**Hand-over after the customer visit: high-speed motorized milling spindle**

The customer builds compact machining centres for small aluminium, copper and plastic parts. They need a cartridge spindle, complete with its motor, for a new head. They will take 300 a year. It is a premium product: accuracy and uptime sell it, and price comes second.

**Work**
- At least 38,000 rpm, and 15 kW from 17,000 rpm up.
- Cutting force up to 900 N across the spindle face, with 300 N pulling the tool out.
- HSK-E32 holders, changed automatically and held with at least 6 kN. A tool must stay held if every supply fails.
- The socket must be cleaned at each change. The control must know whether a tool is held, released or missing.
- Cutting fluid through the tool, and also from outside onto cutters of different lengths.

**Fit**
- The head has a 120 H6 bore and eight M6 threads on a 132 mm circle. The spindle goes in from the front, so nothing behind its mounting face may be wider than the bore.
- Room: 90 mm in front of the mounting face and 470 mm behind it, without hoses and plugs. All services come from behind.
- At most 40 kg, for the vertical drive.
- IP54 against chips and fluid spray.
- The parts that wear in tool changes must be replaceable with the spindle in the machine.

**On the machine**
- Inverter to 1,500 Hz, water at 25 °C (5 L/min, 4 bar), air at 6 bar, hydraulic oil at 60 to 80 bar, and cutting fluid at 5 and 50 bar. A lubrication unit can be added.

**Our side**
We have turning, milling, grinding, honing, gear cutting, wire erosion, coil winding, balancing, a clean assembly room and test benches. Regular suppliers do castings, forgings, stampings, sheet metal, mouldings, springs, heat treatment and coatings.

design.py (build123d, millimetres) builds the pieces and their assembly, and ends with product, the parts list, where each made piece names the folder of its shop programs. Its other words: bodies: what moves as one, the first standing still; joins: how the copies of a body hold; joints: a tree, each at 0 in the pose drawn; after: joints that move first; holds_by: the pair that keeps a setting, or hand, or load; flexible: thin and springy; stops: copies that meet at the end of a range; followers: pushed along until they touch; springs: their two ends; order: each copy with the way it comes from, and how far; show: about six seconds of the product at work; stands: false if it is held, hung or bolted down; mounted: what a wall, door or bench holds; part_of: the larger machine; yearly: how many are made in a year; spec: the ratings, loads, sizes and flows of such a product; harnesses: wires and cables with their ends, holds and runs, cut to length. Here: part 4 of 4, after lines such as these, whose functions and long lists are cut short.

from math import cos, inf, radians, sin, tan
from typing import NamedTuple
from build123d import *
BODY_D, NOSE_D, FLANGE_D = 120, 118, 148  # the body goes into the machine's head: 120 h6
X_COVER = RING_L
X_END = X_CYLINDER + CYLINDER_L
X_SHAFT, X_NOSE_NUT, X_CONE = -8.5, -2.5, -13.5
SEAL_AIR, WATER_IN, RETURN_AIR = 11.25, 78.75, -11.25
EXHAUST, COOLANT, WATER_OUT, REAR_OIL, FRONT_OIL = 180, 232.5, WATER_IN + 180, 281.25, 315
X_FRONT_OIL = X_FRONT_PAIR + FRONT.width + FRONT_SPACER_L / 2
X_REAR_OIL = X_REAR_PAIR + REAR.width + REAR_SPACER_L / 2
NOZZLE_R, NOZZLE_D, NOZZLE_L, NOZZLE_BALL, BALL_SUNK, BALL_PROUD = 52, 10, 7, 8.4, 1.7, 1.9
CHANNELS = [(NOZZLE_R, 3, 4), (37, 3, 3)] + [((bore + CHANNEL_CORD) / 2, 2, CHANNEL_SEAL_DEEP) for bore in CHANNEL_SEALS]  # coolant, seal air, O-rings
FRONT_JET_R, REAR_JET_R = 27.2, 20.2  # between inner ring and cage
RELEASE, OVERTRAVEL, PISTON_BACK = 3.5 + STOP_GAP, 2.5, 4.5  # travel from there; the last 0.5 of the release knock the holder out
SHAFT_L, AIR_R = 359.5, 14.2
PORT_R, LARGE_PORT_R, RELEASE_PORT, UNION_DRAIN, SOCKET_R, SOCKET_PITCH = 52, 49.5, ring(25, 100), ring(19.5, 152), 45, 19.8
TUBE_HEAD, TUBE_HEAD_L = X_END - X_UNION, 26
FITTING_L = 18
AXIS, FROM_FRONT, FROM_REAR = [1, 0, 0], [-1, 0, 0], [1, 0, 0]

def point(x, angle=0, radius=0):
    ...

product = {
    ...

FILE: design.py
    "show": [{"move": {"piston": -RELEASE}, "seconds": 0.8}, {"move": {"piston": PISTON_BACK}, "seconds": 1.2}, {"move": {"spindle": -1080}, "seconds": 3, "steady": True},
             {"move": {"piston": -RELEASE}, "seconds": 1}],
    "spec": {
        "size": [497, FLANGE_D, FLANGE_D], "volts": 350, "watts": 17000, "ip": 54,
        "mates": [["Shaft-1", "HSK-E32 spindle"], ["Housing-1", "PCD 132"], ["Union tube-1", "G1/8 port"],
                  ["Cylinder-1", "G1/8 port", point(X_END, WATER_IN, PORT_R), AXIS], ["Cylinder-1", "G1/4 port", point(X_END, COOLANT, LARGE_PORT_R), AXIS],
                  ["Air fitting collar-1", "push-in 6", point(X_END + FITTING_L + 3, SEAL_AIR, PORT_R), AXIS],
                  ["Water fitting collar-1", "push-in 8", point(X_END + FITTING_L + 3, WATER_IN, PORT_R), AXIS]],
        "work": [{"drive": "piston", "by": "fluid", "out": "drawbar", "travel": RELEASE + OVERTRAVEL, "newtons": 3040, "rated": 6400}],
        "loads": [{"joint": "spindle", "newton_metres": 13.4}, {"on": "Shaft-1", "newtons": 1000, "way": [0, 1, 0], "at": point(X_SHAFT)}, {"in": "Cylinder-1", "bar": 80}],
        "flows": [
            {"of": "water", "bar": 4, "in": point(X_END + 2, WATER_IN, PORT_R), "out": point(X_END + 2, WATER_OUT, PORT_R), "bore": 4},  # from a chiller, with rust inhibitor
            {"of": "cutting fluid", "bar": 5, "in": point(X_END + 2, COOLANT, LARGE_PORT_R), "out": point(0, 90, NOZZLE_R), "bore": 2},
            {"of": "air", "bar": 1.5, "in": point(X_END + 2, SEAL_AIR, PORT_R), "out": point(X_COVER + 1.5, 180, CHANNELS[1][0]), "bore": 2},
            *[{"of": "air", "bar": 1.5, "in": point(X_END + 2, a, PORT_R), "out": point(x + 3, a, r), "bore": 1}  # it carries the oil to the jets
              for a, x, r in ((FRONT_OIL, X_FRONT_OIL, FRONT_JET_R), (REAR_OIL, X_REAR_OIL, REAR_JET_R))],
            {"of": "cutting fluid", "bar": 50, "in": point(X_END + TUBE_HEAD_L - 3), "out": point(X_CONE + 2), "bore": 2.5},
            {"of": "air", "bar": 6, "in": point(X_END + TUBE_HEAD_L - 3), "out": point(X_SHAFT + 2, 0, AIR_R), "open": {"piston": -RELEASE}},  # cleaning air
        ],
    },
}
